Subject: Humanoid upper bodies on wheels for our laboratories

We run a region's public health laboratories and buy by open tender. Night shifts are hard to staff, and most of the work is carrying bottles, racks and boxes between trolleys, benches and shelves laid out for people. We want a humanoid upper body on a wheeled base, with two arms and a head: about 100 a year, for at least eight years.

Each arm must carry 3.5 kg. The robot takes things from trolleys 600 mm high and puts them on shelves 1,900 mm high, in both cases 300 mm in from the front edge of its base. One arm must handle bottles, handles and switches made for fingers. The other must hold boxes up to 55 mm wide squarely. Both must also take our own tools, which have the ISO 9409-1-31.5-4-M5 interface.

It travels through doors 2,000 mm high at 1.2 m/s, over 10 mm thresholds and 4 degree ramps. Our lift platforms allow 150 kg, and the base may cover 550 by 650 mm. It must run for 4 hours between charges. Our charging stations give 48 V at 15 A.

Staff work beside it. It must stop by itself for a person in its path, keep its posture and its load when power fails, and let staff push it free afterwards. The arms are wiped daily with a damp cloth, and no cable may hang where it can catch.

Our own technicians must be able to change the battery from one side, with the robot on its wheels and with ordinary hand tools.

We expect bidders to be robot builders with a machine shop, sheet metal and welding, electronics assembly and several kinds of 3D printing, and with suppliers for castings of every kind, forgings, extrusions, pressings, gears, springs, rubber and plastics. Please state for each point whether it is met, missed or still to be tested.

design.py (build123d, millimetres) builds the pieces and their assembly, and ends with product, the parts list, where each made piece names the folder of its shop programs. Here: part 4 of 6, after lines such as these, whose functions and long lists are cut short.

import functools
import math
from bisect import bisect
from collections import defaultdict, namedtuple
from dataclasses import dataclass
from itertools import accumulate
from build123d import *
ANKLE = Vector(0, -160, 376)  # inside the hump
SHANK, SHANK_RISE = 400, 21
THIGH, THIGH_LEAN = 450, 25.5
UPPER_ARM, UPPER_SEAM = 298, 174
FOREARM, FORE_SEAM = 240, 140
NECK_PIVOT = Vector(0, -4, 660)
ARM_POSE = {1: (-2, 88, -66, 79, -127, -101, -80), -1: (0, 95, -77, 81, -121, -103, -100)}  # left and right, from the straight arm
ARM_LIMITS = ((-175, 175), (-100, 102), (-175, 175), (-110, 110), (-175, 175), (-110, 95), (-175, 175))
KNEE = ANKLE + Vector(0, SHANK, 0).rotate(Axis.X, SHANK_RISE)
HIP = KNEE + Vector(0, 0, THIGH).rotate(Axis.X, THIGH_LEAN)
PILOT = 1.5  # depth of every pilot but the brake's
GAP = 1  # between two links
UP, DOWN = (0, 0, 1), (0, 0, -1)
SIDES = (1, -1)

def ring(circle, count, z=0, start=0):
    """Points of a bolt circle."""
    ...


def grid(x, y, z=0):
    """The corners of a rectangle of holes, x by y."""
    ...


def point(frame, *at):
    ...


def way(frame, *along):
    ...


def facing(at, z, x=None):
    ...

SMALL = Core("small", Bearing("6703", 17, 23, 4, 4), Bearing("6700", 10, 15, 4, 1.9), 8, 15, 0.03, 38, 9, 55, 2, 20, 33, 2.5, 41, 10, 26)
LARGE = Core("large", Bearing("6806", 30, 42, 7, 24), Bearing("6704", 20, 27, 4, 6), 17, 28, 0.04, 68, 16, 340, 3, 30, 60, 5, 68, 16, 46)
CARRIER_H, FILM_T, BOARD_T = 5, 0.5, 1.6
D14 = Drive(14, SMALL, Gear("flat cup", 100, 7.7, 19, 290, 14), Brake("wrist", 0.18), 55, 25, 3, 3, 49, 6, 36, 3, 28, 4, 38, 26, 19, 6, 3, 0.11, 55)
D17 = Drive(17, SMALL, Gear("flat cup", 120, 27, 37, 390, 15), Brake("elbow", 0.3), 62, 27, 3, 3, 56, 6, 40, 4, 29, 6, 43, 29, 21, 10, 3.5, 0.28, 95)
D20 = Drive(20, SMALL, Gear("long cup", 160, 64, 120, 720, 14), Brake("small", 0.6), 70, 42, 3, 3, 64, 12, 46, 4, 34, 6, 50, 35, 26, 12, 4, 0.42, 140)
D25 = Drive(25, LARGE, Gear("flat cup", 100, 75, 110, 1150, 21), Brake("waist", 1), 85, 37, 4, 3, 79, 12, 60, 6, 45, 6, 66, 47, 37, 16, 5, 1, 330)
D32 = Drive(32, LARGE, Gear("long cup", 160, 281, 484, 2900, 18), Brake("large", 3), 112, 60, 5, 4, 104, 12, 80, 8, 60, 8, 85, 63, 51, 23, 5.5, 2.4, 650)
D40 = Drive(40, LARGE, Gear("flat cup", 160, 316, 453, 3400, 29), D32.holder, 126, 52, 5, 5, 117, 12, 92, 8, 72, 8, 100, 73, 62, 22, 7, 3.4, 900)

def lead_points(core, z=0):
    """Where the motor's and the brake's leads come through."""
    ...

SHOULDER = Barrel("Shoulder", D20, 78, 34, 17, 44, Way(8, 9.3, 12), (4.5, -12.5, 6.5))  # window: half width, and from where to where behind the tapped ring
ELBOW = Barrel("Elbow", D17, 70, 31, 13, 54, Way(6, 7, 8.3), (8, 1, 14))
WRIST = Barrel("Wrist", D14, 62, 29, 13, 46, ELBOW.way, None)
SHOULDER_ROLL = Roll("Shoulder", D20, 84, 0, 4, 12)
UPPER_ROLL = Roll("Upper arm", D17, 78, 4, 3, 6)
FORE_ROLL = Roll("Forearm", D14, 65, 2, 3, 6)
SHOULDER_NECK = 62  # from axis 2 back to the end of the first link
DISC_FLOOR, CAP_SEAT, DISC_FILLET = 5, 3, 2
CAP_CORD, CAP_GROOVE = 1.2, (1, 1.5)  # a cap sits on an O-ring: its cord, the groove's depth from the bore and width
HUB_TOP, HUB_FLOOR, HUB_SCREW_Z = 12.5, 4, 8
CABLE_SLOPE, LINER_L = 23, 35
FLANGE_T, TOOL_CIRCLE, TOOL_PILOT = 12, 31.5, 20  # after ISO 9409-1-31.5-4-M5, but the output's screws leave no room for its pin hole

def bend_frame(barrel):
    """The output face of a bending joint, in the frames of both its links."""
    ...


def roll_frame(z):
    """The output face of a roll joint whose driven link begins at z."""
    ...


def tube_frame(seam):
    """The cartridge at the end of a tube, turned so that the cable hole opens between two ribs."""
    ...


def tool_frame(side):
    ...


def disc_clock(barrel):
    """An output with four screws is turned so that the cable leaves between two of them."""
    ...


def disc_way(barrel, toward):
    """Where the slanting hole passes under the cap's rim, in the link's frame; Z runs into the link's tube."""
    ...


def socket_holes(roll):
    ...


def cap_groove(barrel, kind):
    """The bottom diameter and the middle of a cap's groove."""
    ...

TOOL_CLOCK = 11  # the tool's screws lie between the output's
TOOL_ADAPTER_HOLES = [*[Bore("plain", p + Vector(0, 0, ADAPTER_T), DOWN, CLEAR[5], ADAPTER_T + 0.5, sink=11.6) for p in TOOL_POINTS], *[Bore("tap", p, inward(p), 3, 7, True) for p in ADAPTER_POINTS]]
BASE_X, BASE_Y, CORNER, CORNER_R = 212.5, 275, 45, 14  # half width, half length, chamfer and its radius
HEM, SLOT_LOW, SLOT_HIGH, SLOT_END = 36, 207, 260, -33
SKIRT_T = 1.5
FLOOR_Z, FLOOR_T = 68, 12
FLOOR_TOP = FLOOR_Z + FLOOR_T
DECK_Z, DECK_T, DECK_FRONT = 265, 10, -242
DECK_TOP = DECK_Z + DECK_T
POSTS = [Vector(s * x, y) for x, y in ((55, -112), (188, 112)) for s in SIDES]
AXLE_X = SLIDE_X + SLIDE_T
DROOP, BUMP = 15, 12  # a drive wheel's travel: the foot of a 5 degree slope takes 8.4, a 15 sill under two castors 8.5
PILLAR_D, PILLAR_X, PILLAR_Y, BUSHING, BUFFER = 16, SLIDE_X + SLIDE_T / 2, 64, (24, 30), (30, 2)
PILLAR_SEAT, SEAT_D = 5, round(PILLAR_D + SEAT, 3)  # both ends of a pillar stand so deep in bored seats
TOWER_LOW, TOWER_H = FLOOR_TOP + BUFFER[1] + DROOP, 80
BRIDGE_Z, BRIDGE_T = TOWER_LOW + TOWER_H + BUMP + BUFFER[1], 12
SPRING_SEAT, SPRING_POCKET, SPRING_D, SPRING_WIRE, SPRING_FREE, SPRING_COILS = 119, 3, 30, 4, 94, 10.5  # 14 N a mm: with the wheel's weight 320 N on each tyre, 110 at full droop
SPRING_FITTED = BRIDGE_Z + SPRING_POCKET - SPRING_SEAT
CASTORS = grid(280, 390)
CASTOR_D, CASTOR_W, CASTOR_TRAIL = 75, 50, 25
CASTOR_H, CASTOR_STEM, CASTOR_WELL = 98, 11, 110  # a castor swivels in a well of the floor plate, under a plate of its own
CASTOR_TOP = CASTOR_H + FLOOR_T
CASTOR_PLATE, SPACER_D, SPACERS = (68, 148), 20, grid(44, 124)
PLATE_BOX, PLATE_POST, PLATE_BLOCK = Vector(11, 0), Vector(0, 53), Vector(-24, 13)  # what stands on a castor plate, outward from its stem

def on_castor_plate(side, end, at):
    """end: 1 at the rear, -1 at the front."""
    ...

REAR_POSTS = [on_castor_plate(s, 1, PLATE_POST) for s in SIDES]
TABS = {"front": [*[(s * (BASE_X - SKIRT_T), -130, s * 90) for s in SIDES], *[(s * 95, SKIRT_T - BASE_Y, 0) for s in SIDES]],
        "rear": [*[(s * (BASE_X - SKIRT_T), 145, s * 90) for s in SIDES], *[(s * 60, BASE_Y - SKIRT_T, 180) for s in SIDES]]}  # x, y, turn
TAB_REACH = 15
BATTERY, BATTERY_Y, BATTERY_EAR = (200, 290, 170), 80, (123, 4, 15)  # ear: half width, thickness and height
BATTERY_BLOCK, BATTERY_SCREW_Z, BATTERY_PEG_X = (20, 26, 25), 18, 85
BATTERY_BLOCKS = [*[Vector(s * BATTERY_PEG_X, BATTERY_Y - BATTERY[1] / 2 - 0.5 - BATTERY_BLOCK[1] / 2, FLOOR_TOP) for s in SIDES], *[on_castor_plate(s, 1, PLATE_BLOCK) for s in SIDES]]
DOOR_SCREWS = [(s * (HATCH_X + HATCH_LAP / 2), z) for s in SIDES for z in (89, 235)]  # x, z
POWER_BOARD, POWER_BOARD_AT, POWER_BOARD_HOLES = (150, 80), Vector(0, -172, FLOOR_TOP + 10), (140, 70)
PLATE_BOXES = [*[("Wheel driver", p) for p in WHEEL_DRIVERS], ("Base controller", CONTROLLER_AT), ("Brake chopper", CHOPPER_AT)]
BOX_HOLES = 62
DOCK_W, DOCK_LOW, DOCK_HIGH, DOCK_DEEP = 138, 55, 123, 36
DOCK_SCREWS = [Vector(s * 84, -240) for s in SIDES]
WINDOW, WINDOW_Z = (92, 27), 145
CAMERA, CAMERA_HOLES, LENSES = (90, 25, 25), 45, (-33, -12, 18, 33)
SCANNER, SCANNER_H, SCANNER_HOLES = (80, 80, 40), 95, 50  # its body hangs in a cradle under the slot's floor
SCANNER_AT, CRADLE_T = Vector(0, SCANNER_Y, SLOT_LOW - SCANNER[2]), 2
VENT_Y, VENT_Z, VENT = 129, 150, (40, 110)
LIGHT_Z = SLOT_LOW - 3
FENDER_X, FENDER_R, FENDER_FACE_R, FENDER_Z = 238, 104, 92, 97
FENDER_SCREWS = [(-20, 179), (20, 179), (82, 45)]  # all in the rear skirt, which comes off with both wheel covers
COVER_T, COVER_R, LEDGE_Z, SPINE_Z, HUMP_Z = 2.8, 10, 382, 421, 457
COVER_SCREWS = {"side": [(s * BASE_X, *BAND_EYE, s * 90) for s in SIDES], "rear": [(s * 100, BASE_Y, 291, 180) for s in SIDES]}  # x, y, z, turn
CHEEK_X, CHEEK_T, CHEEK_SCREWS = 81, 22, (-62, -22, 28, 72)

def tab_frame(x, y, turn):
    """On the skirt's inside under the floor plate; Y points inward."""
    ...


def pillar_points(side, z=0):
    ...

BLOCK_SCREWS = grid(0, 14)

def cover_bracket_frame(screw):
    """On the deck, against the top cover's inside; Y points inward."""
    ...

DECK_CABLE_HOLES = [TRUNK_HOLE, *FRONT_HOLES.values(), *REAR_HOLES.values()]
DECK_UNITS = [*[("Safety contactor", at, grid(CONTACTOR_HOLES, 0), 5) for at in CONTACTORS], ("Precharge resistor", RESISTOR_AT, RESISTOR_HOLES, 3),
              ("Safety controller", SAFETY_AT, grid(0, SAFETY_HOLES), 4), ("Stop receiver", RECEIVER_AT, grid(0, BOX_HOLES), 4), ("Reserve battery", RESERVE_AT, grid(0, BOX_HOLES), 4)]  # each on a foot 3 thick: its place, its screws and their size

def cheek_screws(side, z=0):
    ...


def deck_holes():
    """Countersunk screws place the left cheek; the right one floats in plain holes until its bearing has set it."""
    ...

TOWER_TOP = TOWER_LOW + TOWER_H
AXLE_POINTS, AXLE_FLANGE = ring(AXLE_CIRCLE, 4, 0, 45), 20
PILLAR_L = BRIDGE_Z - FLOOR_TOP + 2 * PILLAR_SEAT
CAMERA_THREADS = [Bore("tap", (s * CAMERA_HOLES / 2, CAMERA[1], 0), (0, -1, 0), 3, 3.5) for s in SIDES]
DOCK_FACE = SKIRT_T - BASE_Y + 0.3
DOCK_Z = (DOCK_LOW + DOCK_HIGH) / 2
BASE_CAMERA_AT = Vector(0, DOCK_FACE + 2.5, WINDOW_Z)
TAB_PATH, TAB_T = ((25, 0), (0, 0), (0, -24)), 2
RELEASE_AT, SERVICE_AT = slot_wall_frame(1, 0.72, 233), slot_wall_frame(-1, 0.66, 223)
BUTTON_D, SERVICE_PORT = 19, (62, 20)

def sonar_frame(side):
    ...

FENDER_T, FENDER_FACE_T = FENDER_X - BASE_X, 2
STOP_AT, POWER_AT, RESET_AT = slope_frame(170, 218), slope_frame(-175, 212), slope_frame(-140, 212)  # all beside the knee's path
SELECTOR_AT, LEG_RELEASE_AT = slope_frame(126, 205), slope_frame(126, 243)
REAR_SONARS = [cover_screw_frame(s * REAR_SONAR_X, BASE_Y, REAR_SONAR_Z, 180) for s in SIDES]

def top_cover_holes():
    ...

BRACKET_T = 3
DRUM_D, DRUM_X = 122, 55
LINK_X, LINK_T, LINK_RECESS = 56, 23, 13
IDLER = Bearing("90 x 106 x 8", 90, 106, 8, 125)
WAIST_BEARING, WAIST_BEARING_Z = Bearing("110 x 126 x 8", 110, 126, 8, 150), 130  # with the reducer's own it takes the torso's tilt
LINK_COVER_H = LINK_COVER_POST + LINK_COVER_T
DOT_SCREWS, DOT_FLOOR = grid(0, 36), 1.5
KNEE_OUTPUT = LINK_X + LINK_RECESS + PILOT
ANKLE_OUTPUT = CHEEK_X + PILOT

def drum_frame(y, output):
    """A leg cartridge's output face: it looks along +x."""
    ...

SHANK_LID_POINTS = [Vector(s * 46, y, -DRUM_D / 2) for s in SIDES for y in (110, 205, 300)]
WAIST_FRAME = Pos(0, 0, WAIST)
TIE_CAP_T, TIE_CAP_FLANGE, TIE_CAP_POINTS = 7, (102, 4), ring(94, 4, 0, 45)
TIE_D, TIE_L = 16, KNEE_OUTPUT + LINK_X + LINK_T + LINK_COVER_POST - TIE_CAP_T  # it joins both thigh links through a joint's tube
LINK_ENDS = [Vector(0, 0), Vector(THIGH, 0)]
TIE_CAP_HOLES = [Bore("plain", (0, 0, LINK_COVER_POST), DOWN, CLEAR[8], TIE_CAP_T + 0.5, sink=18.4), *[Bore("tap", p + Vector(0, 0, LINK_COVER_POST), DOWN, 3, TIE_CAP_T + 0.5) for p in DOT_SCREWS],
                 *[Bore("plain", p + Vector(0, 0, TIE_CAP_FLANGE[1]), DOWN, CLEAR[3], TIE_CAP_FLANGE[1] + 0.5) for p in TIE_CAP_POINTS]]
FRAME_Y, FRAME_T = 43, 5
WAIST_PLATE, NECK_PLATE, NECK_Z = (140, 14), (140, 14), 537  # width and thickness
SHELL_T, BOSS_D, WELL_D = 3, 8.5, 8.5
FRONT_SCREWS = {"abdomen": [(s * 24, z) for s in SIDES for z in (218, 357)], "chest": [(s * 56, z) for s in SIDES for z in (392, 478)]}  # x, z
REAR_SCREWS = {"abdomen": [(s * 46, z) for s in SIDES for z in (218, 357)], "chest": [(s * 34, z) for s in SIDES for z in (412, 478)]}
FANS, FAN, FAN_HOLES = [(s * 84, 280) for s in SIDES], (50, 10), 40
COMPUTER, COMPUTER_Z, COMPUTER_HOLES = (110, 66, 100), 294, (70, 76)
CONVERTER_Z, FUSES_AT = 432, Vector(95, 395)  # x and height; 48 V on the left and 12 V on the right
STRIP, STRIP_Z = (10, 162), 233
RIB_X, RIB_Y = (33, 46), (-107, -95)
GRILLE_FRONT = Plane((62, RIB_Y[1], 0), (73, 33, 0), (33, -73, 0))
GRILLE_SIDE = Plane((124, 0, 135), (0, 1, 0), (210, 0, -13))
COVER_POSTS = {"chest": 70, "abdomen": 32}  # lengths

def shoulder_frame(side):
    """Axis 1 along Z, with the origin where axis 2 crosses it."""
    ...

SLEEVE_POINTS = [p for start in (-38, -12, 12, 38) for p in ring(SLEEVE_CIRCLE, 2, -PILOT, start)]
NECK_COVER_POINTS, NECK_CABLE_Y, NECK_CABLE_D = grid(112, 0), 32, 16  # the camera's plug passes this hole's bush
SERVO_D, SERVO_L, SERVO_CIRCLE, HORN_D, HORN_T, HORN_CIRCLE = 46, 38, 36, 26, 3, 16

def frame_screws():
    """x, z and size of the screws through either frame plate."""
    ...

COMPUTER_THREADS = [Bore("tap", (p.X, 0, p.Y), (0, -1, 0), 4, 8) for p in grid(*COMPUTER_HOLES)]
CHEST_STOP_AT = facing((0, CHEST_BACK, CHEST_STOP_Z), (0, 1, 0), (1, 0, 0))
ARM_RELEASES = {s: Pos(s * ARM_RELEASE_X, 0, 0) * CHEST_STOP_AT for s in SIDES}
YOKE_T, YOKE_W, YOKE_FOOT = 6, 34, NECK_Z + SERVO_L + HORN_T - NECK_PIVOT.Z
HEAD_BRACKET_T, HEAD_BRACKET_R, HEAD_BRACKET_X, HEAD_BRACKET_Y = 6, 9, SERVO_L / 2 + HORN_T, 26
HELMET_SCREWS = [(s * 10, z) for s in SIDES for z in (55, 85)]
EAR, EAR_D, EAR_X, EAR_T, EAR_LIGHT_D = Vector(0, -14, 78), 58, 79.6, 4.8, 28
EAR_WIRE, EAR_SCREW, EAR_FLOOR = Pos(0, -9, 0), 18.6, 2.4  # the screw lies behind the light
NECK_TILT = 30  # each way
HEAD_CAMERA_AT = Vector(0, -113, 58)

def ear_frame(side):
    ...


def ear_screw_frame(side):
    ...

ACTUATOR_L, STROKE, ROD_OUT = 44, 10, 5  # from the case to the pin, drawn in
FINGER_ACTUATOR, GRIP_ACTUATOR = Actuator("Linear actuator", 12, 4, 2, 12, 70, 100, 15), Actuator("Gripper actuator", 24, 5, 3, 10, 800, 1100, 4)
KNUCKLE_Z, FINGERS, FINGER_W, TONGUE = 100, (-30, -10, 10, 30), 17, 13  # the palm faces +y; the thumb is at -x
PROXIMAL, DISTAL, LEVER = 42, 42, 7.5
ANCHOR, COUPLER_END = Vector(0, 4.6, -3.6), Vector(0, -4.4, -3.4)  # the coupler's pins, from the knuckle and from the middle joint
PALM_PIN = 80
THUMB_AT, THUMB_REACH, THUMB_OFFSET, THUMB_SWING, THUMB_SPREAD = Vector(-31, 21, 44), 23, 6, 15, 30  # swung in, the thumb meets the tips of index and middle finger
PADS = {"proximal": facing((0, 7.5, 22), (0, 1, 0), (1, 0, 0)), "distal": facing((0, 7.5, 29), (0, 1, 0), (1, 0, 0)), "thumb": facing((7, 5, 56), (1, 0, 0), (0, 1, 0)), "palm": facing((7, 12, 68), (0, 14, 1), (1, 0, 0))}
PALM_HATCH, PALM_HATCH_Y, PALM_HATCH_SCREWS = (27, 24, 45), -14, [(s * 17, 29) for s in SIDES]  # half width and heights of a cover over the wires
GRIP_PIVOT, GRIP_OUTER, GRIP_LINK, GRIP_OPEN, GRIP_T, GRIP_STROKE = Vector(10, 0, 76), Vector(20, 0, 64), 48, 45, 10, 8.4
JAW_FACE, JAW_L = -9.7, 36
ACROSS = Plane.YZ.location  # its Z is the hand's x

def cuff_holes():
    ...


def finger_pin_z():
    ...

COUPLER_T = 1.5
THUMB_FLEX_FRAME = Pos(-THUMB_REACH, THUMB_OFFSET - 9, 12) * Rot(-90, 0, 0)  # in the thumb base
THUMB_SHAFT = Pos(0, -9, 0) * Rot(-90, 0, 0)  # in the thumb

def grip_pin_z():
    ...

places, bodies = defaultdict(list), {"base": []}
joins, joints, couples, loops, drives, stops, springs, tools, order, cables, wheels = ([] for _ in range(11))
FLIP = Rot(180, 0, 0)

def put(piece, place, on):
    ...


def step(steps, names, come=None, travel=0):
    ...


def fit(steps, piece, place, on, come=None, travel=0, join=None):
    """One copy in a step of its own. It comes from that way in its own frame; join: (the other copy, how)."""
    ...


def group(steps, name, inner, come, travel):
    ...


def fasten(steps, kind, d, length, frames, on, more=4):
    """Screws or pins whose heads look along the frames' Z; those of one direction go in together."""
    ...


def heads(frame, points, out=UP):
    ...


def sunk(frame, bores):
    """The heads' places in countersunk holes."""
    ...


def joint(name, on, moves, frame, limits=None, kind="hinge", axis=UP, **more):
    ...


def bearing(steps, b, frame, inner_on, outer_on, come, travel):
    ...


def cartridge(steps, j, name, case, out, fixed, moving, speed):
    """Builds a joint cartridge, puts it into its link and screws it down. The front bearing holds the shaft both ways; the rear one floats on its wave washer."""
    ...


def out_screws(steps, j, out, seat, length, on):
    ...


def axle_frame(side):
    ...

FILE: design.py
def lay_drive_wheel(side, word, floor):
    slide, wheel, axle, own, top = f"{word} wheel carrier", f"{word} wheel", axle_frame(side), [], []
    step(order, [put("Pillar", Pos(p), "base") for p in pillar_points(side, FLOOR_TOP - PILLAR_SEAT)], UP, 10)
    fasten(order, "Cap screw", 8, 20, heads(Pos(), pillar_points(side, FLOOR_Z), DOWN), "base")
    under = [fit(order, "Buffer washer", Pos(p), "base", UP, PILLAR_L + 4, (floor, "glue")) for p in pillar_points(side, FLOOR_TOP)]
    carrier = fit(own, "Wheel carrier", facing((side * AXLE_X, 0, 0), (-side, 0, 0), (0, -side, 0)), slide)
    for z, come in ((TOWER_LOW, DOWN), (TOWER_TOP - BUSHING[1], UP)):
        for p in pillar_points(side, z):
            fit(own, "Linear bushing", Pos(p), slide, come, BUSHING[1] + 4, (carrier, "press"))
    unit = [put("Hub motor", axle, slide), put("Hub wheel", axle, wheel), put("Tyre", axle, wheel)]
    step(own, unit, (side, 0, 0), 10)
    fasten(own, "Cap screw", 6, 30, heads(axle * Pos(0, 0, -AXLE_FLANGE), AXLE_POINTS, DOWN), slide, 20)
    group(order, f"{word} drive unit", own, UP, 200)
    seat = Pos(side * PILLAR_X, 0, SPRING_SEAT)
    spring = fit(order, "Wheel spring", seat, "base", UP, 70)
    bridge = fit(top, "Spring bridge", Location((side * PILLAR_X, 0, BRIDGE_Z), (0, 0, 90)), "base")
    over = [fit(top, "Buffer washer", Pos(p), "base", DOWN, 6, (bridge, "glue")) for p in pillar_points(side, BRIDGE_Z - BUFFER[1])]
    group(order, f"{word} bridge", top, UP, 45)
    fasten(order, "Cap screw", 8, 20, heads(Pos(), pillar_points(side, BRIDGE_Z + BRIDGE_T)), "base")
    springs.append({"copy": spring, "from": ["base", tuple(point(seat, 0, 0, SPRING_FITTED))], "to": [slide, tuple(seat.position)]})
    joint(slide, "base", slide, seat, (-DROOP, BUMP), "slide")
    stops.extend([{"joint": slide, "at": -DROOP, "between": [carrier, under[0]]}, {"joint": slide, "at": BUMP, "between": [carrier, over[0]]}])
    joint(wheel, slide, wheel, Pos(axle.position), axis=(1, 0, 0))
    drives.append({"joint": wheel, "by": unit[:2], "rated": 20, "peak": 50, "speed": 1010, "brake": True})
    wheels.append([wheel, unit[2]])


def battery_block(steps, at):
    fit(steps, "Battery block", Pos(at), "base", UP, 10)
    fasten(steps, "Cap screw", 5, 20, heads(Pos(0, 0, -FLOOR_T), [at + p for p in BLOCK_SCREWS], DOWN), "base")


def lay_castor(k, at):
    own, side, end = [], math.copysign(1, at.X), math.copysign(1, at.Y)
    fit(own, "Castor plate", facing((at.X, at.Y, CASTOR_H if side == end else CASTOR_TOP), (0, 0, side * end), (side, 0, 0)), "base")
    if end > 0:
        battery_block(own, on_castor_plate(side, end, PLATE_BLOCK))
        post = Pos(on_castor_plate(side, end, PLATE_POST))
        fit(own, "Rear post", post, "base", UP, 10)
        fasten(own, "Cap screw", 8, 25, heads(post, [(0, 0, -FLOOR_T)], DOWN), "base")
    step(order, [put("Castor spacer", Pos(at.X, at.Y, FLOOR_TOP) * Pos(p), "base") for p in SPACERS], UP, 10)
    group(order, f"castor plate {k}", own, UP, 20)
    fasten(order, "Cap screw", 8, 40, heads(Pos(at.X, at.Y, CASTOR_TOP), SPACERS), "base")
    top, axle = Pos(at.X, at.Y, CASTOR_H), Pos(at.X, at.Y + CASTOR_TRAIL, CASTOR_D / 2) * Rot(0, 90, 0)
    unit = [put("Castor stem", top, "base"), put("Castor fork", top, f"castor {k}"), put("Castor wheels", axle, f"castor wheels {k}")]
    step(order, unit, DOWN, 50)
    joint(f"castor {k}", "base", f"castor {k}", top)
    joint(f"castor wheels {k}", f"castor {k}", f"castor wheels {k}", axle, axis=UP)
    wheels.append([f"castor wheels {k}", unit[2]])


def lay_chassis():
    floor = fit(order, "Floor plate", Pos(0, 0, FLOOR_Z), "base")
    for k, at in enumerate(CASTORS, 1):
        lay_castor(k, at)
    for side, word in zip(SIDES, ("left", "right")):
        lay_drive_wheel(side, word, floor)
    for at in BATTERY_BLOCKS[:2]:
        battery_block(order, at)
    fasten(order, "Cap screw", 6, 20, heads(Pos(0, BATTERY_BLOCK[1] / 2, BATTERY_SCREW_Z), BATTERY_BLOCKS[:2], (0, 1, 0)), "base")
    for piece, at in PLATE_BOXES:
        fit(order, piece, Pos(at), "base", UP, 20)
        fasten(order, "Cap screw", 4, 12, heads(Pos(at), grid(0, BOX_HOLES, 3)), "base")
    step(order, [put("Board standoff", Pos(POWER_BOARD_AT + p), "base") for p in grid(*POWER_BOARD_HOLES, -10)], UP, 10)
    fit(order, "Power board", Pos(POWER_BOARD_AT), "base", UP, 10)
    fasten(order, "Cap screw", 3, 6, heads(Pos(POWER_BOARD_AT), grid(*POWER_BOARD_HOLES, BOARD_T)), "base")
    own, contacts = [], Pos(0, DOCK_FACE + DOCK_DEEP, DOCK_Z)
    fit(own, "Dock", Pos(), "base")
    camera(own, Pos(BASE_CAMERA_AT), "base")
    fit(own, "Charging contacts", contacts, "base", (0, -1, 0), 40)
    fasten(own, "Cap screw", 3, 8, heads(contacts * Pos(0, 3, 0), grid(60, 0), (0, 1, 0)), "base")
    group(order, "dock", own, (0, -1, 0), 50)
    fasten(order, "Cap screw", 4, 12, heads(Pos(0, 0, FLOOR_TOP + 5), DOCK_SCREWS), "base")


def camera(steps, frame, on):
    step(steps, [put("Depth camera", frame, on), *[put("Camera lens", frame * Pos(x, 1.5, 0) * Rot(90, 0, 0), on) for x in LENSES]], way(frame, 0, -1, 0), 40)
    fasten(steps, "Cap screw", 3, 6, heads(frame * Pos(0, 3, 0), [b.at for b in CAMERA_THREADS], (0, 1, 0)), on)


SHANK_FRAME = Location(ANKLE, (SHANK_RISE, 0, 0))
THIGH_WAY = (HIP - KNEE).normalized()
TORSO = Pos(HIP)


def cheek_frame(side):
    return facing(ANKLE + Vector(side * CHEEK_X, 0, 0), (side, 0, 0), (0, side, 0))


def thigh_frame(side):
    return facing(KNEE + Vector(side * LINK_X, 0, 0), (side, 0, 0), THIGH_WAY)


def leg_cases():
    """Ankle, knee, hip and waist: cartridge, frame and body. Each is turned so that its plug faces the cable's window."""
    return ((D40, SHANK_FRAME * drum_frame(0, ANKLE_OUTPUT) * Rot(0, 0, 90), "shank"), (D32, SHANK_FRAME * drum_frame(SHANK, KNEE_OUTPUT) * Rot(0, 0, -90), "shank"),
            (D32, TORSO * drum_frame(0, KNEE_OUTPUT) * Rot(0, 0, 180), "hip"), (D25, TORSO * WAIST_FRAME * Rot(0, 0, -90), "hip"))


def idler(steps, frame, inner_on, outer_on, spigot, size=IDLER, travel=12):
    inner, outer = bearing(steps, size, frame, inner_on, outer_on, UP, travel)
    joins.append([inner, spigot, "glue"])
    return outer


def lay_deck():
    own, leg = [], []
    deck = fit(own, "Deck", Pos(0, 0, DECK_Z), "base")
    for p in DECK_CABLE_HOLES:
        fit(own, "Deck bush", Pos(p.X, p.Y, DECK_TOP), "base", UP, 15, (deck, "glue"))
    shank = fit(leg, "Shank", SHANK_FRAME, "shank")
    ankle_out = cheek_frame(1) * Pos(0, 0, PILOT)
    cartridge(leg, D40, "ankle", leg_cases()[0][1], ankle_out, "shank", "base", 30)
    bedded = idler(leg, cheek_frame(-1) * Pos(0, 0, GAP), "shank", "base", shank)
    idler(leg, thigh_frame(-1) * Pos(0, 0, GAP), "shank", "thigh", shank)
    lid = SHANK_FRAME * Pos(0, 0, -DRUM_D / 2 - SKIRT_T)
    fit(leg, "Shank lid", lid, "shank", DOWN, 15)
    fasten(leg, "Button screw", 4, 10, heads(lid, [Vector(p.X, p.Y) for p in SHANK_LID_POINTS], DOWN), "shank")
    fit(leg, "Left cheek", cheek_frame(1), "base", UP, 10)
    out_screws(leg, D40, ankle_out, CHEEK_T - 9 - PILOT, 25, "base")
    fit(leg, "Right cheek", cheek_frame(-1), "base", UP, 15, (bedded, "glue"))
    step(own, [put("Post", Pos(p.X, p.Y, FLOOR_TOP), "base") for p in POSTS], DOWN, 10)
    fasten(own, "Cap screw", 8, 25, heads(Pos(0, 0, DECK_TOP), POSTS), "base")
    for kind, spots in COVER_SCREWS.items():
        frames = [cover_bracket_frame(c) for c in spots]
        step(own, [put(f"{kind.capitalize()} cover bracket", f * Plane.YZ.location, "base") for f in frames], UP, 10)
        fasten(own, "Cap screw", 5, 12, [f * Pos(0, 18, BRACKET_T) for f in frames], "base")
    for piece, at, screws, d in DECK_UNITS:
        fit(own, piece, Pos(at), "base", UP, 10)
        fasten(own, "Cap screw", d, 12, heads(Pos(at) * Pos(0, 0, 3), screws), "base")
    group(own, "shank", leg, UP, 40)
    fasten(own, "Countersunk screw", 8, 25, sunk(Pos(0, 0, DECK_Z), deck_holes()), "base")
    fasten(own, "Button screw", 8, 25, heads(Pos(), cheek_screws(-1, DECK_Z), DOWN), "base")
    group(order, "deck", own, UP, 190)
    fasten(order, "Cap screw", 8, 25, heads(Pos(0, 0, FLOOR_Z), POSTS, DOWN), "base")
    fasten(order, "Cap screw", 8, 25, heads(Pos(0, 0, DECK_TOP - CASTOR_TOP), REAR_POSTS), "base")
    joint("ankle", "base", "shank", Pos(ANKLE), (-5, 75), axis=(1, 0, 0))


def panel_part(steps, piece, frame, d, thick, on="base"):
    fit(steps, piece, frame, on, UP, 48)
    fit(steps, f"Panel nut M{d}", frame * Pos(0, 0, -thick), on, DOWN, 48)


def stop_button(steps, frame, thick, on):
    step(steps, [put("Stop button", frame, on), put("Stop button head", frame, on)], way(frame, UP), 48)
    fit(steps, "Panel nut M22", frame * Pos(0, 0, -thick), on, DOWN, 48)


def lay_battery():
    """It is changed the same way, with the robot on its wheels: four screws for the door and two for the pack, all from behind."""
    fit(order, "Battery", Pos(0, BATTERY_Y, FLOOR_TOP), "base", (0, 1, 0), 360)
    fasten(order, "Cap screw", 6, 20, heads(Pos(0, BATTERY_BLOCK[1] / 2 + BATTERY_EAR[1], BATTERY_SCREW_Z), BATTERY_BLOCKS[2:], (0, 1, 0)), "base", 55)
    door = facing((0, BASE_Y, 0), (0, 1, 0), (-1, 0, 0))
    fit(order, "Battery door", door, "base", UP, 10)
    fasten(order, "Button screw", 4, 10, heads(door, [(x, z, SKIRT_T) for x, z in DOOR_SCREWS]), "base")


def lay_base_covers():
    for end, come in (("rear", (0, 1, 0)), ("front", (0, -1, 0))):
        own = []
        skirt = fit(own, f"{end.capitalize()} skirt", Pos(), "base")
        for tab in TABS[end]:
            fit(own, "Skirt tab", tab_frame(*tab) * Plane.YZ.location, "base", (1, 0, 0), 10, (skirt, "weld"))
        if end == "rear":
            for x, z in DOOR_SCREWS:
                fit(own, "Clinch nut M4", facing((x, BASE_Y - SKIRT_T, z), (0, -1, 0)), "base", UP, 6, (skirt, "press"))
            fit(own, "Rear bumper", Pos(), "base", (0, 1, 0), 45, (skirt, "glue"))
            for s in SIDES:
                fit(own, "Vent screen", facing((s * (BASE_X - SKIRT_T), VENT_Y, VENT_Z), (-s, 0, 0), (0, 1, 0)), "base", UP, 10, (skirt, "weld"))
                panel_part(own, "Sonar", sonar_frame(s), 20, SKIRT_T)
                frame = facing((s * BASE_X, 0, FENDER_Z), (s, 0, 0), (0, s, 0))
                fender = fit(own, "Wheel cover", frame, "base", UP, 10)
                fasten(own, "Tapping screw", 2.9, 6.5, heads(frame, [(s * y, z - FENDER_Z, 3) for y, z in FENDER_SCREWS]), "base", 22)
                fit(own, "Wheel cover face", frame * Pos(0, 0, FENDER_T - FENDER_FACE_T), "base", UP, 10, (fender, "glue"))
        else:
            floor = fit(own, "Slot floor", Pos(0, 0, SLOT_LOW - SKIRT_T), "base", UP, 10, (skirt, "weld"))
            wall = fit(own, "Slot wall", Pos(), "base", UP, 10, (floor, "weld"))
            under = Pos(SCANNER_AT) * Pos(0, 0, -CRADLE_T)
            fit(own, "Scanner cradle", under * UPRIGHT, "base", (0, -1, 0), 10, (floor, "weld"))
            fit(own, "Laser scanner", Pos(SCANNER_AT), "base", UP, 100)
            fasten(own, "Button screw", 4, 10, heads(under, grid(SCANNER_HOLES, SCANNER_HOLES), DOWN), "base")
            panel_part(own, "Push button", RELEASE_AT, BUTTON_D, SKIRT_T)
            fit(own, "Service port", SERVICE_AT, "base", UP, 22, (wall, "glue"))
            fit(own, "Camera window", facing((0, SKIRT_T - BASE_Y, WINDOW_Z), (0, 1, 0), (1, 0, 0)), "base", UP, 10, (skirt, "glue"))
            fit(own, "Bumper", Pos(), "base", (0, -1, 0), 95, (skirt, "glue"))
            for s in SIDES:
                fit(own, "Corner light", Location((0, 0, LIGHT_Z), (0, 90 - s * 90, 0)), "base", (1, -1, 0), 10, (skirt, "glue"))
        group(order, f"{end} skirt", own, come, 310)
        fasten(order, "Cap screw", 5, 12, [tab_frame(*tab) * Pos(0, TAB_REACH, -TAB_T) * FLIP for tab in TABS[end]], "base")
    own = []
    cover = fit(own, "Top cover", Pos(), "base")
    stop_button(own, STOP_AT, COVER_T, "base")
    for frame in (POWER_AT, RESET_AT):
        panel_part(own, "Push button", frame, BUTTON_D, COVER_T)
    panel_part(own, "Key selector", SELECTOR_AT, 22, COVER_T)
    panel_part(own, "Release button", LEG_RELEASE_AT, BUTTON_D, COVER_T)
    for frame in REAR_SONARS:
        panel_part(own, "Sonar", frame, 20, COVER_T)
    fit(own, "Band", Pos(), "base", (0, -1, 0), 160, (cover, "glue"))
    order.extend([{"group": "top cover", "steps": own}, {"put": ["@top cover"], "path": [(0, 0, 100), (-1.3, 22, 0), (0, 0, 240)]}])
    fasten(order, "Countersunk screw", 3, 8, sunk(Pos(), top_cover_holes()), "base")


def lay_thigh():
    own, left, right = [], thigh_frame(1), thigh_frame(-1)
    outputs = [left * Pos(end) * Pos(0, 0, LINK_RECESS + PILOT) for end in LINK_ENDS]
    cartridge(order, D32, "knee", leg_cases()[1][1], outputs[0], "shank", "thigh", 30)
    fit(order, "Left thigh link", left, "thigh", UP, 20)
    out_screws(order, D32, outputs[0], LINK_T - LINK_RECESS - PILOT, 20, "thigh")
    housing = fit(own, "Hip housing", TORSO, "hip")
    cartridge(own, D32, "hip", leg_cases()[2][1], outputs[1], "hip", "thigh", 30)
    cartridge(own, D25, "waist", leg_cases()[3][1], TORSO * WAIST_FRAME, "hip", "torso", 60)
    idler(own, right * Pos(THIGH, 0, GAP), "hip", "thigh", housing)
    idler(own, TORSO * Pos(0, 0, WAIST_BEARING_Z), "hip", "torso", housing, WAIST_BEARING, 70)
    group(order, "hip", own, (-1, 0, 0), 20)
    out_screws(order, D32, outputs[1], LINK_T - LINK_RECESS - PILOT, 20, "thigh")
    step(order, [put("Tie rod", out * FLIP, "thigh") for out in outputs], way(right, UP), TIE_L)
    fasten(order, "Cap screw", 8, 25, heads(left * Pos(0, 0, LINK_T), LINK_ENDS), "thigh")
    fit(order, "Right thigh link", right, "thigh", UP, 50)
    for cap_frame in (right * Pos(end.X, 0, LINK_T) for end in LINK_ENDS):
        fit(order, "Tie cap", cap_frame, "thigh", UP, 25)
        fasten(order, "Cap screw", 3, 12, heads(cap_frame * Pos(0, 0, TIE_CAP_FLANGE[1]), TIE_CAP_POINTS), "thigh")
        fasten(order, "Countersunk screw", 8, 25, sunk(cap_frame, TIE_CAP_HOLES), "thigh")
    spots = [end + p for end in LINK_ENDS for p in DOT_SCREWS]
    step(order, [put("Cover standoff", left * Pos(0, 0, LINK_T) * Pos(p), "thigh") for p in spots], way(left, UP), 10)
    for face in (frame * Pos(0, 0, LINK_T) for frame in (left, right)):
        fit(order, "Link cover", face, "thigh", UP, 30)
        step(order, [put("Joint dot", face * Pos(end.X, 0, LINK_COVER_H), "thigh") for end in LINK_ENDS], way(face, UP), 10)
        fasten(order, "Button screw", 3, 10, heads(face * Pos(0, 0, LINK_COVER_H + DOT_FLOOR), spots), "thigh")
    joint("knee", "shank", "thigh", Pos(KNEE), (-95, 55), axis=(1, 0, 0))
    joint("hip", "thigh", "hip", TORSO, (-20, 90), axis=(1, 0, 0))
    joint("waist", "hip", "torso", TORSO, (-150, 150))


def arm_frames(side):
    """The frame of the shoulder's foot, then of each link as posed."""
    q = [side * angle for angle in ARM_POSE[side]]
    frames = [TORSO * shoulder_frame(side)]
    for move in (Rot(0, 0, q[0]), Rot(0, q[1], 0), Pos(0, 0, UPPER_ARM) * Rot(0, 0, q[2]), Rot(0, q[3], 0), Pos(0, 0, FOREARM) * Rot(0, 0, q[4]), Rot(0, q[5], 0), tool_frame(side) * Rot(0, 0, q[6] - TOOL_CLOCK)):
        frames.append(frames[-1] * move)
    return frames


ROLL_SEATS = {1: roll_frame(-SHOULDER_NECK), 3: roll_frame(UPPER_SEAM + GAP - UPPER_ARM), 5: roll_frame(FORE_SEAM + GAP - FOREARM)}  # in the driven link
TUBE_ENDS = {3: tube_frame(UPPER_SEAM), 5: tube_frame(FORE_SEAM)}  # in the link before it
ARM_SPEEDS = (126, 126, 150, 150, 225, 225, 225)


def arm_cases(side):
    """Each axis's cartridge, and the frames of its case and of its output."""
    f = arm_frames(side)
    return {1: (D20, f[0] * ROLL_SEATS[1], f[1] * ROLL_SEATS[1]), 2: (D20, f[1] * bend_frame(SHOULDER), f[2] * bend_frame(SHOULDER)), 3: (D17, f[2] * TUBE_ENDS[3], f[3] * ROLL_SEATS[3]),
            4: (D17, f[3] * bend_frame(ELBOW), f[4] * bend_frame(ELBOW)), 5: (D14, f[4] * TUBE_ENDS[5], f[5] * ROLL_SEATS[5]), 6: (D14, f[6] * bend_frame(WRIST) * Rot(0, 0, 180), f[5] * bend_frame(WRIST) * disc_clock(WRIST)),
            7: (D14, f[6] * tool_frame(side), f[7])}


def arm_links(word):
    return ["torso", *[f"{word} {link}" for link in ("shoulder", "upper arm", "elbow", "forearm", "wrist", "wrist block", "hand")]]


def arm_drive(steps, side, word, k):
    j, case, out = arm_cases(side)[k]
    links = arm_links(word)
    fixed, moving = (links[k], links[k - 1]) if k == 6 else (links[k - 1], links[k])
    cartridge(steps, j, f"{word} arm {k}", case, out, fixed, moving, ARM_SPEEDS[k - 1])
    return case, out


def hub(steps, roll, out, on):
    disc = fit(steps, f"{roll.name} hub", out, on, UP, 10)
    out_screws(steps, roll.drive, out, HUB_FLOOR, 10, on)
    fit(steps, "Cable bush", out * Pos(0, 0, HUB_FLOOR), on, UP, 15, (disc, "glue"))


def cap(steps, piece, barrel, kind, frame, on, link):
    """It is pushed in by hand, and drawn out with a suction cup."""
    (bore, z), own = cap_groove(barrel, kind), []
    lid = fit(own, piece, frame, on)
    seal = fit(own, f"O-ring {bore}x{CAP_CORD}", frame * Pos(0, 0, z), on, DOWN if kind == "disc" else UP, 6, (lid, "press"))
    joins.append([seal, link, "press"])  # the ring is stretched on the cap and squeezed 17% in the bore
    group(steps, f"{lid} with ring", own, way(frame, UP if kind == "disc" else DOWN), 10)


def disc_cable_guards(steps, barrel, frame, toward, link, on):
    """A bush in the disc's floor and a liner in its slanting hole."""
    fit(steps, "Cable bush", frame * bend_frame(barrel) * Pos(0, 0, DISC_FLOOR), on, UP, 15, (link, "glue"))
    fit(steps, "Shoulder cable liner" if barrel is SHOULDER else "Cable liner", frame * disc_way(barrel, toward) * Pos(0, 0, 1), on, DOWN, 70, (link, "glue"))

def lay_arm(side, word):
    f, links, own, block = arm_frames(side), arm_links(word), [], []
    link = fit(own, "Shoulder link", f[1], links[1])
    for k, barrel, roll, tube, head in ((2, SHOULDER, UPPER_ROLL, "Upper arm", "Elbow link"), (4, ELBOW, FORE_ROLL, "Forearm", "Wrist link")):
        case, out = arm_drive(own, side, word, k)
        cap(own, f"{barrel.name} barrel cap", barrel, "barrel", case, links[k - 1], link)
        link = fit(own, tube, f[k], links[k], (0, -1, 0), 75)
        disc_cable_guards(own, barrel, f[k], 1, link, links[k])
        out_screws(own, barrel.drive, out, DISC_FLOOR, 12, links[k])
        cap(own, f"{barrel.name} disc cap", barrel, "disc", out, links[k], link)
        case, out = arm_drive(own, side, word, k + 1)
        fit(own, f"{roll.name} seam ring", case, links[k], UP, 12, (link, "glue"))
        hub(own, roll, out, links[k + 1])
        link = fit(own, head, f[k + 1], links[k + 1], UP, 20)
        fasten(own, "Countersunk screw", roll.screw, 10, sunk(out, socket_holes(roll)), links[k + 1])
    wrist = fit(block, f"{word.capitalize()} wrist block", f[6], links[6])
    (case, out), (tool_case, tool) = arm_drive(block, side, word, 6), arm_drive(block, side, word, 7)
    cap(block, "Wrist top cap", WRIST, "barrel", case, links[6], wrist)
    cap(block, "Wrist barrel cap", WRIST, "barrel", tool_case, links[6], wrist)
    group(own, f"{word} wrist block", block, way(case, DOWN), 70)
    disc_cable_guards(own, WRIST, f[5], -1, link, links[5])
    out_screws(own, D14, out, DISC_FLOOR, 10, links[5])
    cap(own, "Wrist disc cap", WRIST, "disc", out, links[5], link)
    fit(own, "Tool flange", tool, links[7], UP, 10)
    out_screws(own, D14, tool, DISC_FLOOR, 10, links[7])
    face = tool_face(side)
    fit(own, "Tool adapter", face, links[7], UP, 10)
    fasten(own, "Countersunk screw", 5, 16, sunk(face, TOOL_ADAPTER_HOLES), links[7])
    group(own, f"{word} tool", (lay_gripper if side > 0 else lay_hand)(face, links[7]), way(face, UP), 15)
    fasten(own, "Countersunk screw", 3, 12, sunk(face, cuff_holes()), links[7])
    group(order, f"{word} arm", own, way(f[0], UP), 20)
    fasten(order, "Countersunk screw", SHOULDER_ROLL.screw, 12, sunk(f[1] * ROLL_SEATS[1], socket_holes(SHOULDER_ROLL)), links[1])
    for k, (angle, (low, high)) in enumerate(zip(ARM_POSE[side], ARM_LIMITS), 1):
        joint(f"{word} arm {k}", links[k - 1], links[k], f[k], (low - angle, high - angle), axis=(0, 0, side) if k % 2 else (0, side, 0))
    tools.append({"on": f"Tool flange-{1 + (side < 0)}", "at": tuple(point(face, 0, 0, 110)), "payload_kg": 3.5})


def tool_face(side):
    return arm_frames(side)[7] * Pos(0, 0, FLANGE_T) * Rot(0, 0, TOOL_CLOCK)


def pin(steps, d, length, frame, on, holder):
    """A pin along the frame's Z, centred on it; its ends are bonded."""
    joins.append([fasten(steps, "Pin", d, length, [frame * Pos(0, 0, -length / 2)], on, 8)[0], holder, "glue"])


def actuator(steps, size, name, frame, out, on, limits, come):
    unit = [put(size.name, frame, on), put(f"{size.name} rod", frame * Pos(0, 0, out), f"{name} rod")]
    step(steps, unit, way(frame, come), 90)
    joint(name, on, f"{name} rod", frame, limits, "slide")
    drives.append({"joint": name, "by": unit, "rated": size.rated, "peak": size.peak, "speed": size.speed, "brake": True})  # no brake, but a screw that locks itself


def micro_servo(steps, name, frame, out, on, moving, holder, limits, axis=DOWN):
    unit = [put("Thumb servo", frame, on), put("Thumb servo shaft", out, moving)]
    step(steps, unit, way(frame, UP), 26)
    joins.append([unit[0], holder, "glue"])
    joint(name, on, moving, frame, limits, axis=axis)
    drives.append({"joint": name, "by": unit, "rated": 0.5, "peak": 0.9, "speed": 100, "brake": True})  # no brake, but gears that lock themselves
    return unit[1]


FINGER_NAMES = ("index", "middle", "ring", "little")


def thumb_frames(face):
    swing = face * Pos(THUMB_AT) * Rot(0, 0, -THUMB_SWING)
    return swing, swing * Pos(-THUMB_REACH, THUMB_OFFSET, 12) * Rot(0, -THUMB_SPREAD, 0)


def lay_hand(face, on):
    own, toward = [], Vector(0, LEVER, STROKE / 2).normalized()
    palm = fit(own, "Palm", face, on)
    fit(own, "Palm pad", face * PADS["palm"], on, UP, 8, (palm, "glue"))
    for x, name in zip(FINGERS, FINGER_NAMES):
        actuator(own, FINGER_ACTUATOR, name, face * Pos(x, -LEVER, finger_pin_z()), 0, on, (0, STROKE), UP)
    pin(own, 2, PALM_PIN, face * Pos(0, -LEVER, finger_pin_z() + 3 - ROD_OUT - ACTUATOR_L) * ACROSS, on, palm)
    for x, name in zip(FINGERS, FINGER_NAMES):
        knuckle, finger, tip = face * Pos(x, 0, KNUCKLE_Z), [], []
        middle, run = knuckle * Pos(0, 0, PROXIMAL), COUPLER_END + Vector(0, 0, PROXIMAL) - ANCHOR
        proximal = fit(finger, "Proximal bone", knuckle, f"{name} proximal")
        distal = fit(tip, "Distal bone", middle, f"{name} distal")
        fit(tip, "Finger coupler", knuckle * facing(ANCHOR - Vector(COUPLER_T / 2, 0, 0), (1, 0, 0), run), f"{name} coupler", (-1, 0, 0), 12)
        pin(tip, 2, 8, middle * Pos(COUPLER_END) * ACROSS, f"{name} distal", distal)
        group(finger, f"{name} tip", tip, way(face, 0, 1, 0), 22)
        pin(finger, 2, 16, middle * ACROSS, f"{name} proximal", proximal)
        fit(finger, "Finger pad", knuckle * PADS["proximal"], f"{name} proximal", UP, 6, (proximal, "glue"))
        fit(finger, "Finger pad", middle * PADS["distal"], f"{name} distal", UP, 6, (distal, "glue"))
        group(own, f"{name} finger", finger, way(face, toward), 25)
        joint(f"{name} knuckle", on, f"{name} proximal", knuckle, axis=(-1, 0, 0))
        joint(f"{name} middle joint", f"{name} proximal", f"{name} distal", middle, axis=(-1, 0, 0))
        joint(f"{name} coupler", on, f"{name} coupler", knuckle * Pos(ANCHOR), axis=(-1, 0, 0))
        loops.append({"between": [f"{name} proximal", f"{name} rod"], "at": tuple(point(knuckle, 0, -LEVER, -STROKE / 2)), "axis": tuple(way(face, 1, 0, 0)), "type": "slot", "along": tuple(way(face, toward))})
        loops.append({"between": [f"{name} coupler", f"{name} distal"], "at": tuple(point(middle, COUPLER_END)), "axis": tuple(way(face, 1, 0, 0))})
    pin(own, 3, PALM_PIN, face * Pos(0, 0, KNUCKLE_Z) * ACROSS, on, palm)
    pin(own, 2, PALM_PIN, face * Pos(0, 0, KNUCKLE_Z) * Pos(ANCHOR) * ACROSS, on, palm)
    (swing, thumb), inner = thumb_frames(face), []
    shaft = micro_servo(own, "thumb swing", face * Pos(THUMB_AT), swing, on, "thumb base", palm, (-10, 90))
    base = fit(inner, "Thumb base", swing, "thumb base", join=(shaft, "glue"))
    shaft = micro_servo(inner, "thumb bend", swing * THUMB_FLEX_FRAME, thumb * THUMB_SHAFT, "thumb base", "thumb", base, (-25, 40), UP)
    bone = fit(inner, "Thumb", thumb, "thumb", (0, 1, 0), 12, (shaft, "glue"))
    fit(inner, "Finger pad", thumb * PADS["thumb"], "thumb", UP, 6, (bone, "glue"))
    group(own, "thumb", inner, way(face, UP), 10)
    fit(own, "Hand controller", face, on, DOWN, 25)  # the six leads are drawn down through the open hatch and plugged in first
    fit(own, "Palm cover", face, on, (0, -1, 0), 12)
    fasten(own, "Tapping screw", 2.9, 9.5, heads(face, [(x, PALM_HATCH_Y - 2.4, z) for x, z in PALM_HATCH_SCREWS], (0, -1, 0)), on)
    return own


def lay_gripper(face, on):
    own = []
    case = fit(own, "Gripper body", face, on)
    rod_frame = face * Pos(0, 0, grip_pin_z() - STROKE) * Rot(0, 0, 90)
    actuator(own, GRIP_ACTUATOR, "gripper", rod_frame, STROKE, on, (-GRIP_STROKE, 0), DOWN)
    pin(own, 2, 32, rod_frame * Pos(0, 0, 3 - ROD_OUT - ACTUATOR_L) * ACROSS, on, case)
    reach, lever = Vector(0, 0, GRIP_LINK).rotate(Axis.Y, GRIP_OPEN), Vector(GRIP_PIVOT.X, 0, -STROKE / 2).normalized()
    for turn, word in ((0, "inner jaw"), (180, "outer jaw")):
        side, across, inner = face * Rot(0, 0, turn), Rot(90, 0, 0), []
        jaw = fit(inner, "Jaw", side * Pos(GRIP_PIVOT + reach), word)
        fit(inner, "Jaw pad", side * facing(GRIP_PIVOT + reach + Vector(JAW_FACE, 0, JAW_L - 15), (-1, 0, 0), (0, 1, 0)), word, UP, 5, (jaw, "glue"))
        for pivot, piece, link in ((GRIP_PIVOT, "Driving link", f"{word} driving link"), (GRIP_OUTER, "Guide link", f"{word} guide link")):
            fit(inner, piece, side * Pos(pivot) * Rot(0, GRIP_OPEN, 0) * across * Pos(0, 0, -GRIP_T / 2), link, (0, -1, 0), 20)
            pin(inner, 3, 18, side * Pos(pivot + reach) * across, word, jaw)
            joint(link, on, link, side * Pos(pivot), axis=(0, 1, 0))
        group(own, word, inner, way(side, lever), 30)
        for pivot in (GRIP_PIVOT, GRIP_OUTER):
            pin(own, 3, 32, side * Pos(pivot) * across, on, case)
        joint(word, f"{word} driving link", word, side * Pos(GRIP_PIVOT + reach), axis=(0, 1, 0))
        loops.append({"between": [f"{word} guide link", word], "at": tuple(point(side, GRIP_OUTER + reach)), "axis": tuple(way(side, 0, 1, 0))})
        loops.append({"between": [f"{word} driving link", "gripper rod"], "at": tuple(point(side, 0, 0, grip_pin_z())), "axis": tuple(way(side, 0, 1, 0)), "type": "slot", "along": tuple(way(side, lever))})
    return own


HEAD_FRAME = TORSO * Pos(NECK_PIVOT)
PAN_FRAME = TORSO * Pos(0, NECK_PIVOT.Y, NECK_Z)
TILT_FRAME = HEAD_FRAME * facing((-SERVO_L / 2, 0, 0), (1, 0, 0), (0, 1, 0))
UPRIGHT = Rot(90, 0, 0)  # stands a flat piece up, its Z toward -y


def neck_servo(steps, name, frame, on, moving, seat, length, limits):
    unit = [put("Neck servo", frame, on), put("Neck servo output", frame, moving)]
    step(steps, unit, way(frame, UP), 10)
    fasten(steps, "Cap screw", 3, length, heads(frame, ring(SERVO_CIRCLE, 4, -seat, 45), DOWN), on)
    drives.append({"joint": name, "by": unit, "rated": 3, "peak": 6, "speed": 90, "brake": False})
    joint(name, on, moving, frame, limits)


def lay_neck():
    own = []
    plate = fit(own, "Neck plate", TORSO * Pos(0, 0, NECK_Z), "torso")
    fit(own, "Neck bush", PAN_FRAME * Pos(0, NECK_CABLE_Y, -NECK_PLATE[1]) * FLIP, "torso", UP, 10, (plate, "glue"))
    neck_servo(own, "neck pan", PAN_FRAME, "torso", "neck", NECK_PLATE[1], 20, (-90, 90))
    fit(own, "Neck yoke", HEAD_FRAME * UPRIGHT, "neck", (0, 1, 0), 10)
    fasten(own, "Cap screw", 3, 10, heads(HEAD_FRAME, ring(HORN_CIRCLE, 4, YOKE_FOOT + YOKE_T, 45)), "neck")
    neck_servo(own, "neck tilt", TILT_FRAME, "neck", "head", YOKE_T, 12, (-NECK_TILT, NECK_TILT))
    fit(own, "Head bracket", HEAD_FRAME, "head", (1, 0, 0), 10)
    fasten(own, "Cap screw", 3, 10, heads(TILT_FRAME, ring(HORN_CIRCLE, 4, SERVO_L + HORN_T + HEAD_BRACKET_T, 45)), "head")
    fit(own, "Neck cover", TORSO, "torso", UP, 225)
    fasten(own, "Tapping screw", 2.9, 22, heads(PAN_FRAME * Pos(0, 0, -NECK_PLATE[1]), NECK_COVER_POINTS, DOWN), "torso")
    group(order, "neck", own, (0, -1, 0), 20)


def lay_head():
    own = []
    fit(order, "Helmet", HEAD_FRAME, "head", UP, 150)
    fasten(order, "Tapping screw", 2.9, 13, heads(HEAD_FRAME, [(x, HEAD_BRACKET_Y - HEAD_BRACKET_T, z) for x, z in HELMET_SCREWS], (0, -1, 0)), "head")
    face = fit(own, "Face cover", HEAD_FRAME, "head")
    camera(own, HEAD_FRAME * Pos(HEAD_CAMERA_AT), "head")
    visor = fit(own, "Visor", HEAD_FRAME, "head", (0, -1, 0), 140, (face, "glue"))
    for s in SIDES:
        fit(own, "Ear light", HEAD_FRAME * ear_frame(s) * Pos(0, 0, EAR_T - 1), "head", UP, 6, (visor, "glue"))
    group(order, "face", own, (0, -1, 0), 140)
    fasten(order, "Tapping screw", 2.9, 9.5, [HEAD_FRAME * ear_screw_frame(s) * Pos(0, 0, EAR_FLOOR) for s in SIDES], "head")


def frame_plate_screws(side):
    for d in (5, 6):
        fasten(order, "Cap screw", d, 12, heads(TORSO, [(x, side * (FRAME_Y + FRAME_T), z) for x, z, size in frame_screws() if size == d], (0, side, 0)), "torso")


def torso_cover(part, side):
    own, word = [], "Front" if side < 0 else "Rear"
    cover = fit(own, f"{word} {part}", TORSO, "torso")
    if side < 0:
        step(own, [put(f"{part.capitalize()} post", TORSO * facing((x, -FRAME_Y - FRAME_T - COVER_POSTS[part], z), (0, 1, 0)), "torso") for x, z in FRONT_SCREWS[part]], (0, 1, 0), 14)
    if part == "abdomen" and side < 0:
        fit(own, "Light strip", TORSO * Pos(0, RIB_Y[0] + 1, STRIP_Z) * UPRIGHT, "torso", UP, 6, (cover, "glue"))
        for s, piece in zip(SIDES, ("Left grille", "Right grille")):
            at, x, z = (Vector(s * v.X, v.Y, v.Z) for v in (GRILLE_FRONT.origin, GRILLE_FRONT.x_dir, GRILLE_FRONT.z_dir))
            fit(own, piece, TORSO * facing(at, z, x * s), "torso", UP, 6, (cover, "glue"))
    if part == "chest" and side > 0:
        stop_button(own, TORSO * CHEST_STOP_AT, SHELL_T, "torso")
        for frame in ARM_RELEASES.values():
            panel_part(own, "Release button", TORSO * frame, BUTTON_D, SHELL_T, "torso")
    group(order, f"{word} {part}".lower(), own, (0, side, 0), 110)
    if side < 0:
        fasten(order, "Cap screw", 4, 12, heads(TORSO, [(x, -FRAME_Y, z) for x, z in FRONT_SCREWS[part]], (0, 1, 0)), "torso")
    else:
        fasten(order, "Cap screw", 4, 8, heads(TORSO, [(x, FRAME_Y + FRAME_T + SHELL_T, z) for x, z in REAR_SCREWS[part]], (0, 1, 0)), "torso", 60)


def lay_torso():
    waist = TORSO * WAIST_FRAME
    fit(order, "Waist sleeve", waist, "torso", UP, 70)
    fit(order, "Waist plate", waist, "torso", UP, 10)
    out_screws(order, D25, waist, WAIST_PLATE[1] - PILOT, 25, "torso")
    fasten(order, "Cap screw", 5, 25, heads(waist * Pos(0, 0, WAIST_PLATE[1]), SLEEVE_POINTS), "torso")
    fit(order, "Rear frame plate", TORSO * Pos(0, FRAME_Y + FRAME_T, 0) * UPRIGHT, "torso", DOWN, 20)
    computer = TORSO * Pos(0, FRAME_Y, COMPUTER_Z)
    fit(order, "Computer", computer, "torso", (0, -1, 0), 20)
    fasten(order, "Cap screw", 4, 12, heads(computer * Pos(0, FRAME_T, 0), [b.at for b in COMPUTER_THREADS], (0, 1, 0)), "torso")
    for side, word in zip(SIDES, ("left", "right")):
        own = []
        fit(own, "Shoulder block", arm_cases(side)[1][1], "torso")
        hub(own, SHOULDER_ROLL, arm_drive(own, side, word, 1)[1], arm_links(word)[1])
        group(order, f"{word} shoulder", own, (0, -1, 0), 20)
    lay_neck()
    frame_plate_screws(1)
    own, front = [], TORSO * Pos(0, -FRAME_Y - FRAME_T, 0) * UPRIGHT
    fit(own, "Front frame plate", front * Pos(0, 0, -FRAME_T), "torso")
    for at in FANS:
        fit(own, "Fan", front * Pos(*at), "torso", UP, 10)
        fasten(own, "Cap screw", 3, 16, heads(front * Pos(*at), grid(FAN_HOLES, FAN_HOLES, FAN[1])[::3]), "torso")
    for piece, place in (("Converter", front * Pos(0, CONVERTER_Z) * Rot(0, 0, 90)), ("Fuse block", front * Pos(FUSES_AT)), ("Fuse block 12 V", front * Pos(-FUSES_AT.X, FUSES_AT.Y))):
        fit(own, piece, place, "torso", UP, 10)
        fasten(own, "Cap screw", 4, 8, heads(place, grid(0, BOX_HOLES, 3)), "torso")
    group(order, "front frame", own, (0, -1, 0), 20)
    frame_plate_screws(-1)
    torso_cover("abdomen", -1)
    for side, word in zip(SIDES, ("left", "right")):
        lay_arm(side, word)
    torso_cover("chest", -1)
    torso_cover("abdomen", 1)
    torso_cover("chest", 1)
    for s, piece in zip(SIDES, ("Left side grille", "Right side grille")):
        at, x, z = (Vector(s * v.X, v.Y, v.Z) for v in (GRILLE_SIDE.origin, GRILLE_SIDE.x_dir, GRILLE_SIDE.z_dir))
        fit(order, piece, TORSO * facing(at, z, x * s), "torso", UP, 6, ("Front abdomen-1", "glue"))


def copies(piece, name):
    return [place * piece for place in places[name]]


# ---------------------------------------------------------------- cables
# Many are bundles of cores with thin PTFE insulation, each drawn as one round cable; the arms' buses and the thin leads are drawn core by core. Plugs, ties and slack are not drawn
# A lead is threaded with its crimped contacts bare; the housings are clicked on and plugged in before the next cartridge goes into its link.
CORE, CORE_OUT, BUS_BEND = 2, 1.16, 7.2  # an arm's bus: each core's diameter, its distance from their middle, and the radius on which that middle turns
ARM_FEED, LEAD, RELEASES = 4.5, 3.5, 3  # diameters: 2 x 1.5 mm2 in a jacket; 2 x 1 mm2; five release cores
FEED, DATA, WIRE, HEAVY = 5, 4, 2.5, 8  # 2 x 2.5 mm2; supply and CAN, Ethernet, or one core of 6 mm2; a sensor's lead; a battery core of 16 mm2 or a hub motor's cable
TRUNK = {"red": DATA, "black": DATA, "yellow": LEAD, "blue": DATA, "green": DATA}  # up the leg: 6 mm2 out and back, the chest's stop loop, logic supply with CAN and release cores, Ethernet
LANE, HUDDLE = 4.1, (2.1, 1.9)  # the trunk's pitch where it lies flat; its pitch and stagger in a tube
PLUG = {SMALL: (15, 4), LARGE: (19, 13.5)}  # a driver board's plug: how far out along -y, and how far behind the board
BOW = 9  # behind a small board the bus bows out toward a corner this deep, to enter the grommet square


def rounded(radius, stretches):
    """Body, point and direction at both ends of every corner's arc. A stretch is a body, a frame and corners in that frame."""
    corners = [(on, point(frame, p)) for on, frame, *points in stretches for p in points]
    legs = [b[1] - a[1] for a, b in zip(corners, corners[1:])]
    halves = [0, *[math.tan(math.radians(a.get_angle(b)) / 2) for a, b in zip(legs, legs[1:])], 0]
    through = [(*corners[0], legs[0])]
    for k, (on, at) in enumerate(corners[1:-1], 1):
        reach = halves[k] * min(radius, *[legs[i].length / (halves[i] + halves[i + 1] + 1e-9) for i in (k - 1, k)])
        through += [(on, at - legs[k - 1].normalized() * reach, legs[k - 1]), (on, at + legs[k].normalized() * reach, legs[k])]
    through.append((*corners[-1], legs[-1]))
    return [(on, at, along.normalized()) for k, (on, at, along) in enumerate(through) if k == 0 or (at - through[k - 1][1]).length > 0.5]


def lay_cable(d, colour, through):
    cables.append({"d": d, "finish": f"{colour} rubber", "through": [[on, tuple(at), tuple(along)] for on, at, along in through]})


def cable(d, colour, *stretches):
    """A cable round corners of three diameters' radius."""
    lay_cable(d, colour, rounded(3.2 * d, stretches))


def bus(*stretches):
    """Three loose cores of fine strands, made for torsion: 1.5 mm2 out and back, and CAN with the release core. With no jacket they slide on each other as a joint twists them."""
    middle = rounded(BUS_BEND, stretches)
    ways = [along for _, _, along in middle]
    bend = next(ways[0].cross(along) for along in ways if ways[0].get_angle(along) > 1)
    asides = [bend.cross(ways[0]).normalized() * CORE_OUT]
    for a, b in zip(ways, ways[1:]):
        asides.append(asides[-1] - (a + b) * (asides[-1].dot(b) / (1 + a.dot(b))))
    for k, colour in enumerate(("blue", "red", "black")):
        lay_cable(CORE, colour, [(on, at + aside.rotate(Axis((0, 0, 0), along), 120 * k), along) for (on, at, along), aside in zip(middle, asides)])


def twin(*stretches):
    """A lead of two thin wires."""
    for colour, side in zip(("red", "black"), SIDES):
        cable(1, colour, *[(on, frame, *[Vector(p) + Vector(0.5, 0.1, 0.1) * side for p in points]) for on, frame, *points in stretches])


def servo_lead(*stretches):
    """Supply, return and bus wire."""
    for colour, aside in (("red", (0.4, 0.3, 0.3)), ("black", (-0.4, 0.3, -0.3)), ("white", (0, -0.5, 0))):
        cable(0.8, colour, *[(on, frame, *[Vector(p) + Vector(aside) for p in points]) for on, frame, *points in stretches])


def plug(j, x=0):
    out, behind = PLUG[j.core]
    return Vector(x, -out, -j.back - behind)


def tube_run(j, x=0, y=0):
    """From the plug into the cable tube and on to the output."""
    return [plug(j, x), (x, y, -j.back - BOW if j.core is SMALL else plug(j).Z), (x, y, -j.split)]


def barrel_run(j, radius, depth, x=0):
    """From a window at that depth, beside the motor, to the plug."""
    y = -math.sqrt(radius**2 - x**2)
    return [(x, y, -depth), (x, y, plug(j).Z), plug(j, x)]


def motor_leads(j, case, on):
    """They stand still in their holes, in a glass-silk sleeve that is not drawn"""
    motor, brake = lead_points(j.core)
    winding = motor * (max(j.stator_bore + 2 - j.core.lead, j.core.circle) / j.core.circle)
    start = [winding - Vector(0, 0, j.wall - j.turns), motor - Vector(0, 0, j.wall - 1)] if winding != motor else [motor - Vector(0, 0, j.wall - 1)]
    cable(j.core.lead - 0.5, "orange", (on, case, *start, motor - Vector(0, 0, j.board)))
    twin((on, case, brake - Vector(0, 0, j.rings), brake - Vector(0, 0, j.board)))


def beside_motor(barrel):
    return (barrel.drive.housing_d + barrel.d - 7.5) / 4


def disc_run(barrel, toward):
    """From the far side of the output's bore, past the screws and down the liner; in the link's frame."""
    liner, run = disc_way(barrel, toward), barrel.way.run
    return [(0, -barrel.face - PILOT - run, -toward * 1.5), point(liner, 0, 0, (barrel.way.z - run) / math.sin(math.radians(CABLE_SLOPE))), point(liner, 0, 0, LINER_L + 4)]


COMPUTER_LOW, COMPUTER_TOP = COMPUTER_Z - COMPUTER[2] / 2, COMPUTER_Z + COMPUTER[2] / 2


def fuse_terminal(side, x, end):
    """On the 48 V (1) or the 12 V fuse block (-1), on top (1) or below (-1)."""
    return Vector(side * FUSES_AT.X + x, -60, FUSES_AT.Y + 25 * end)
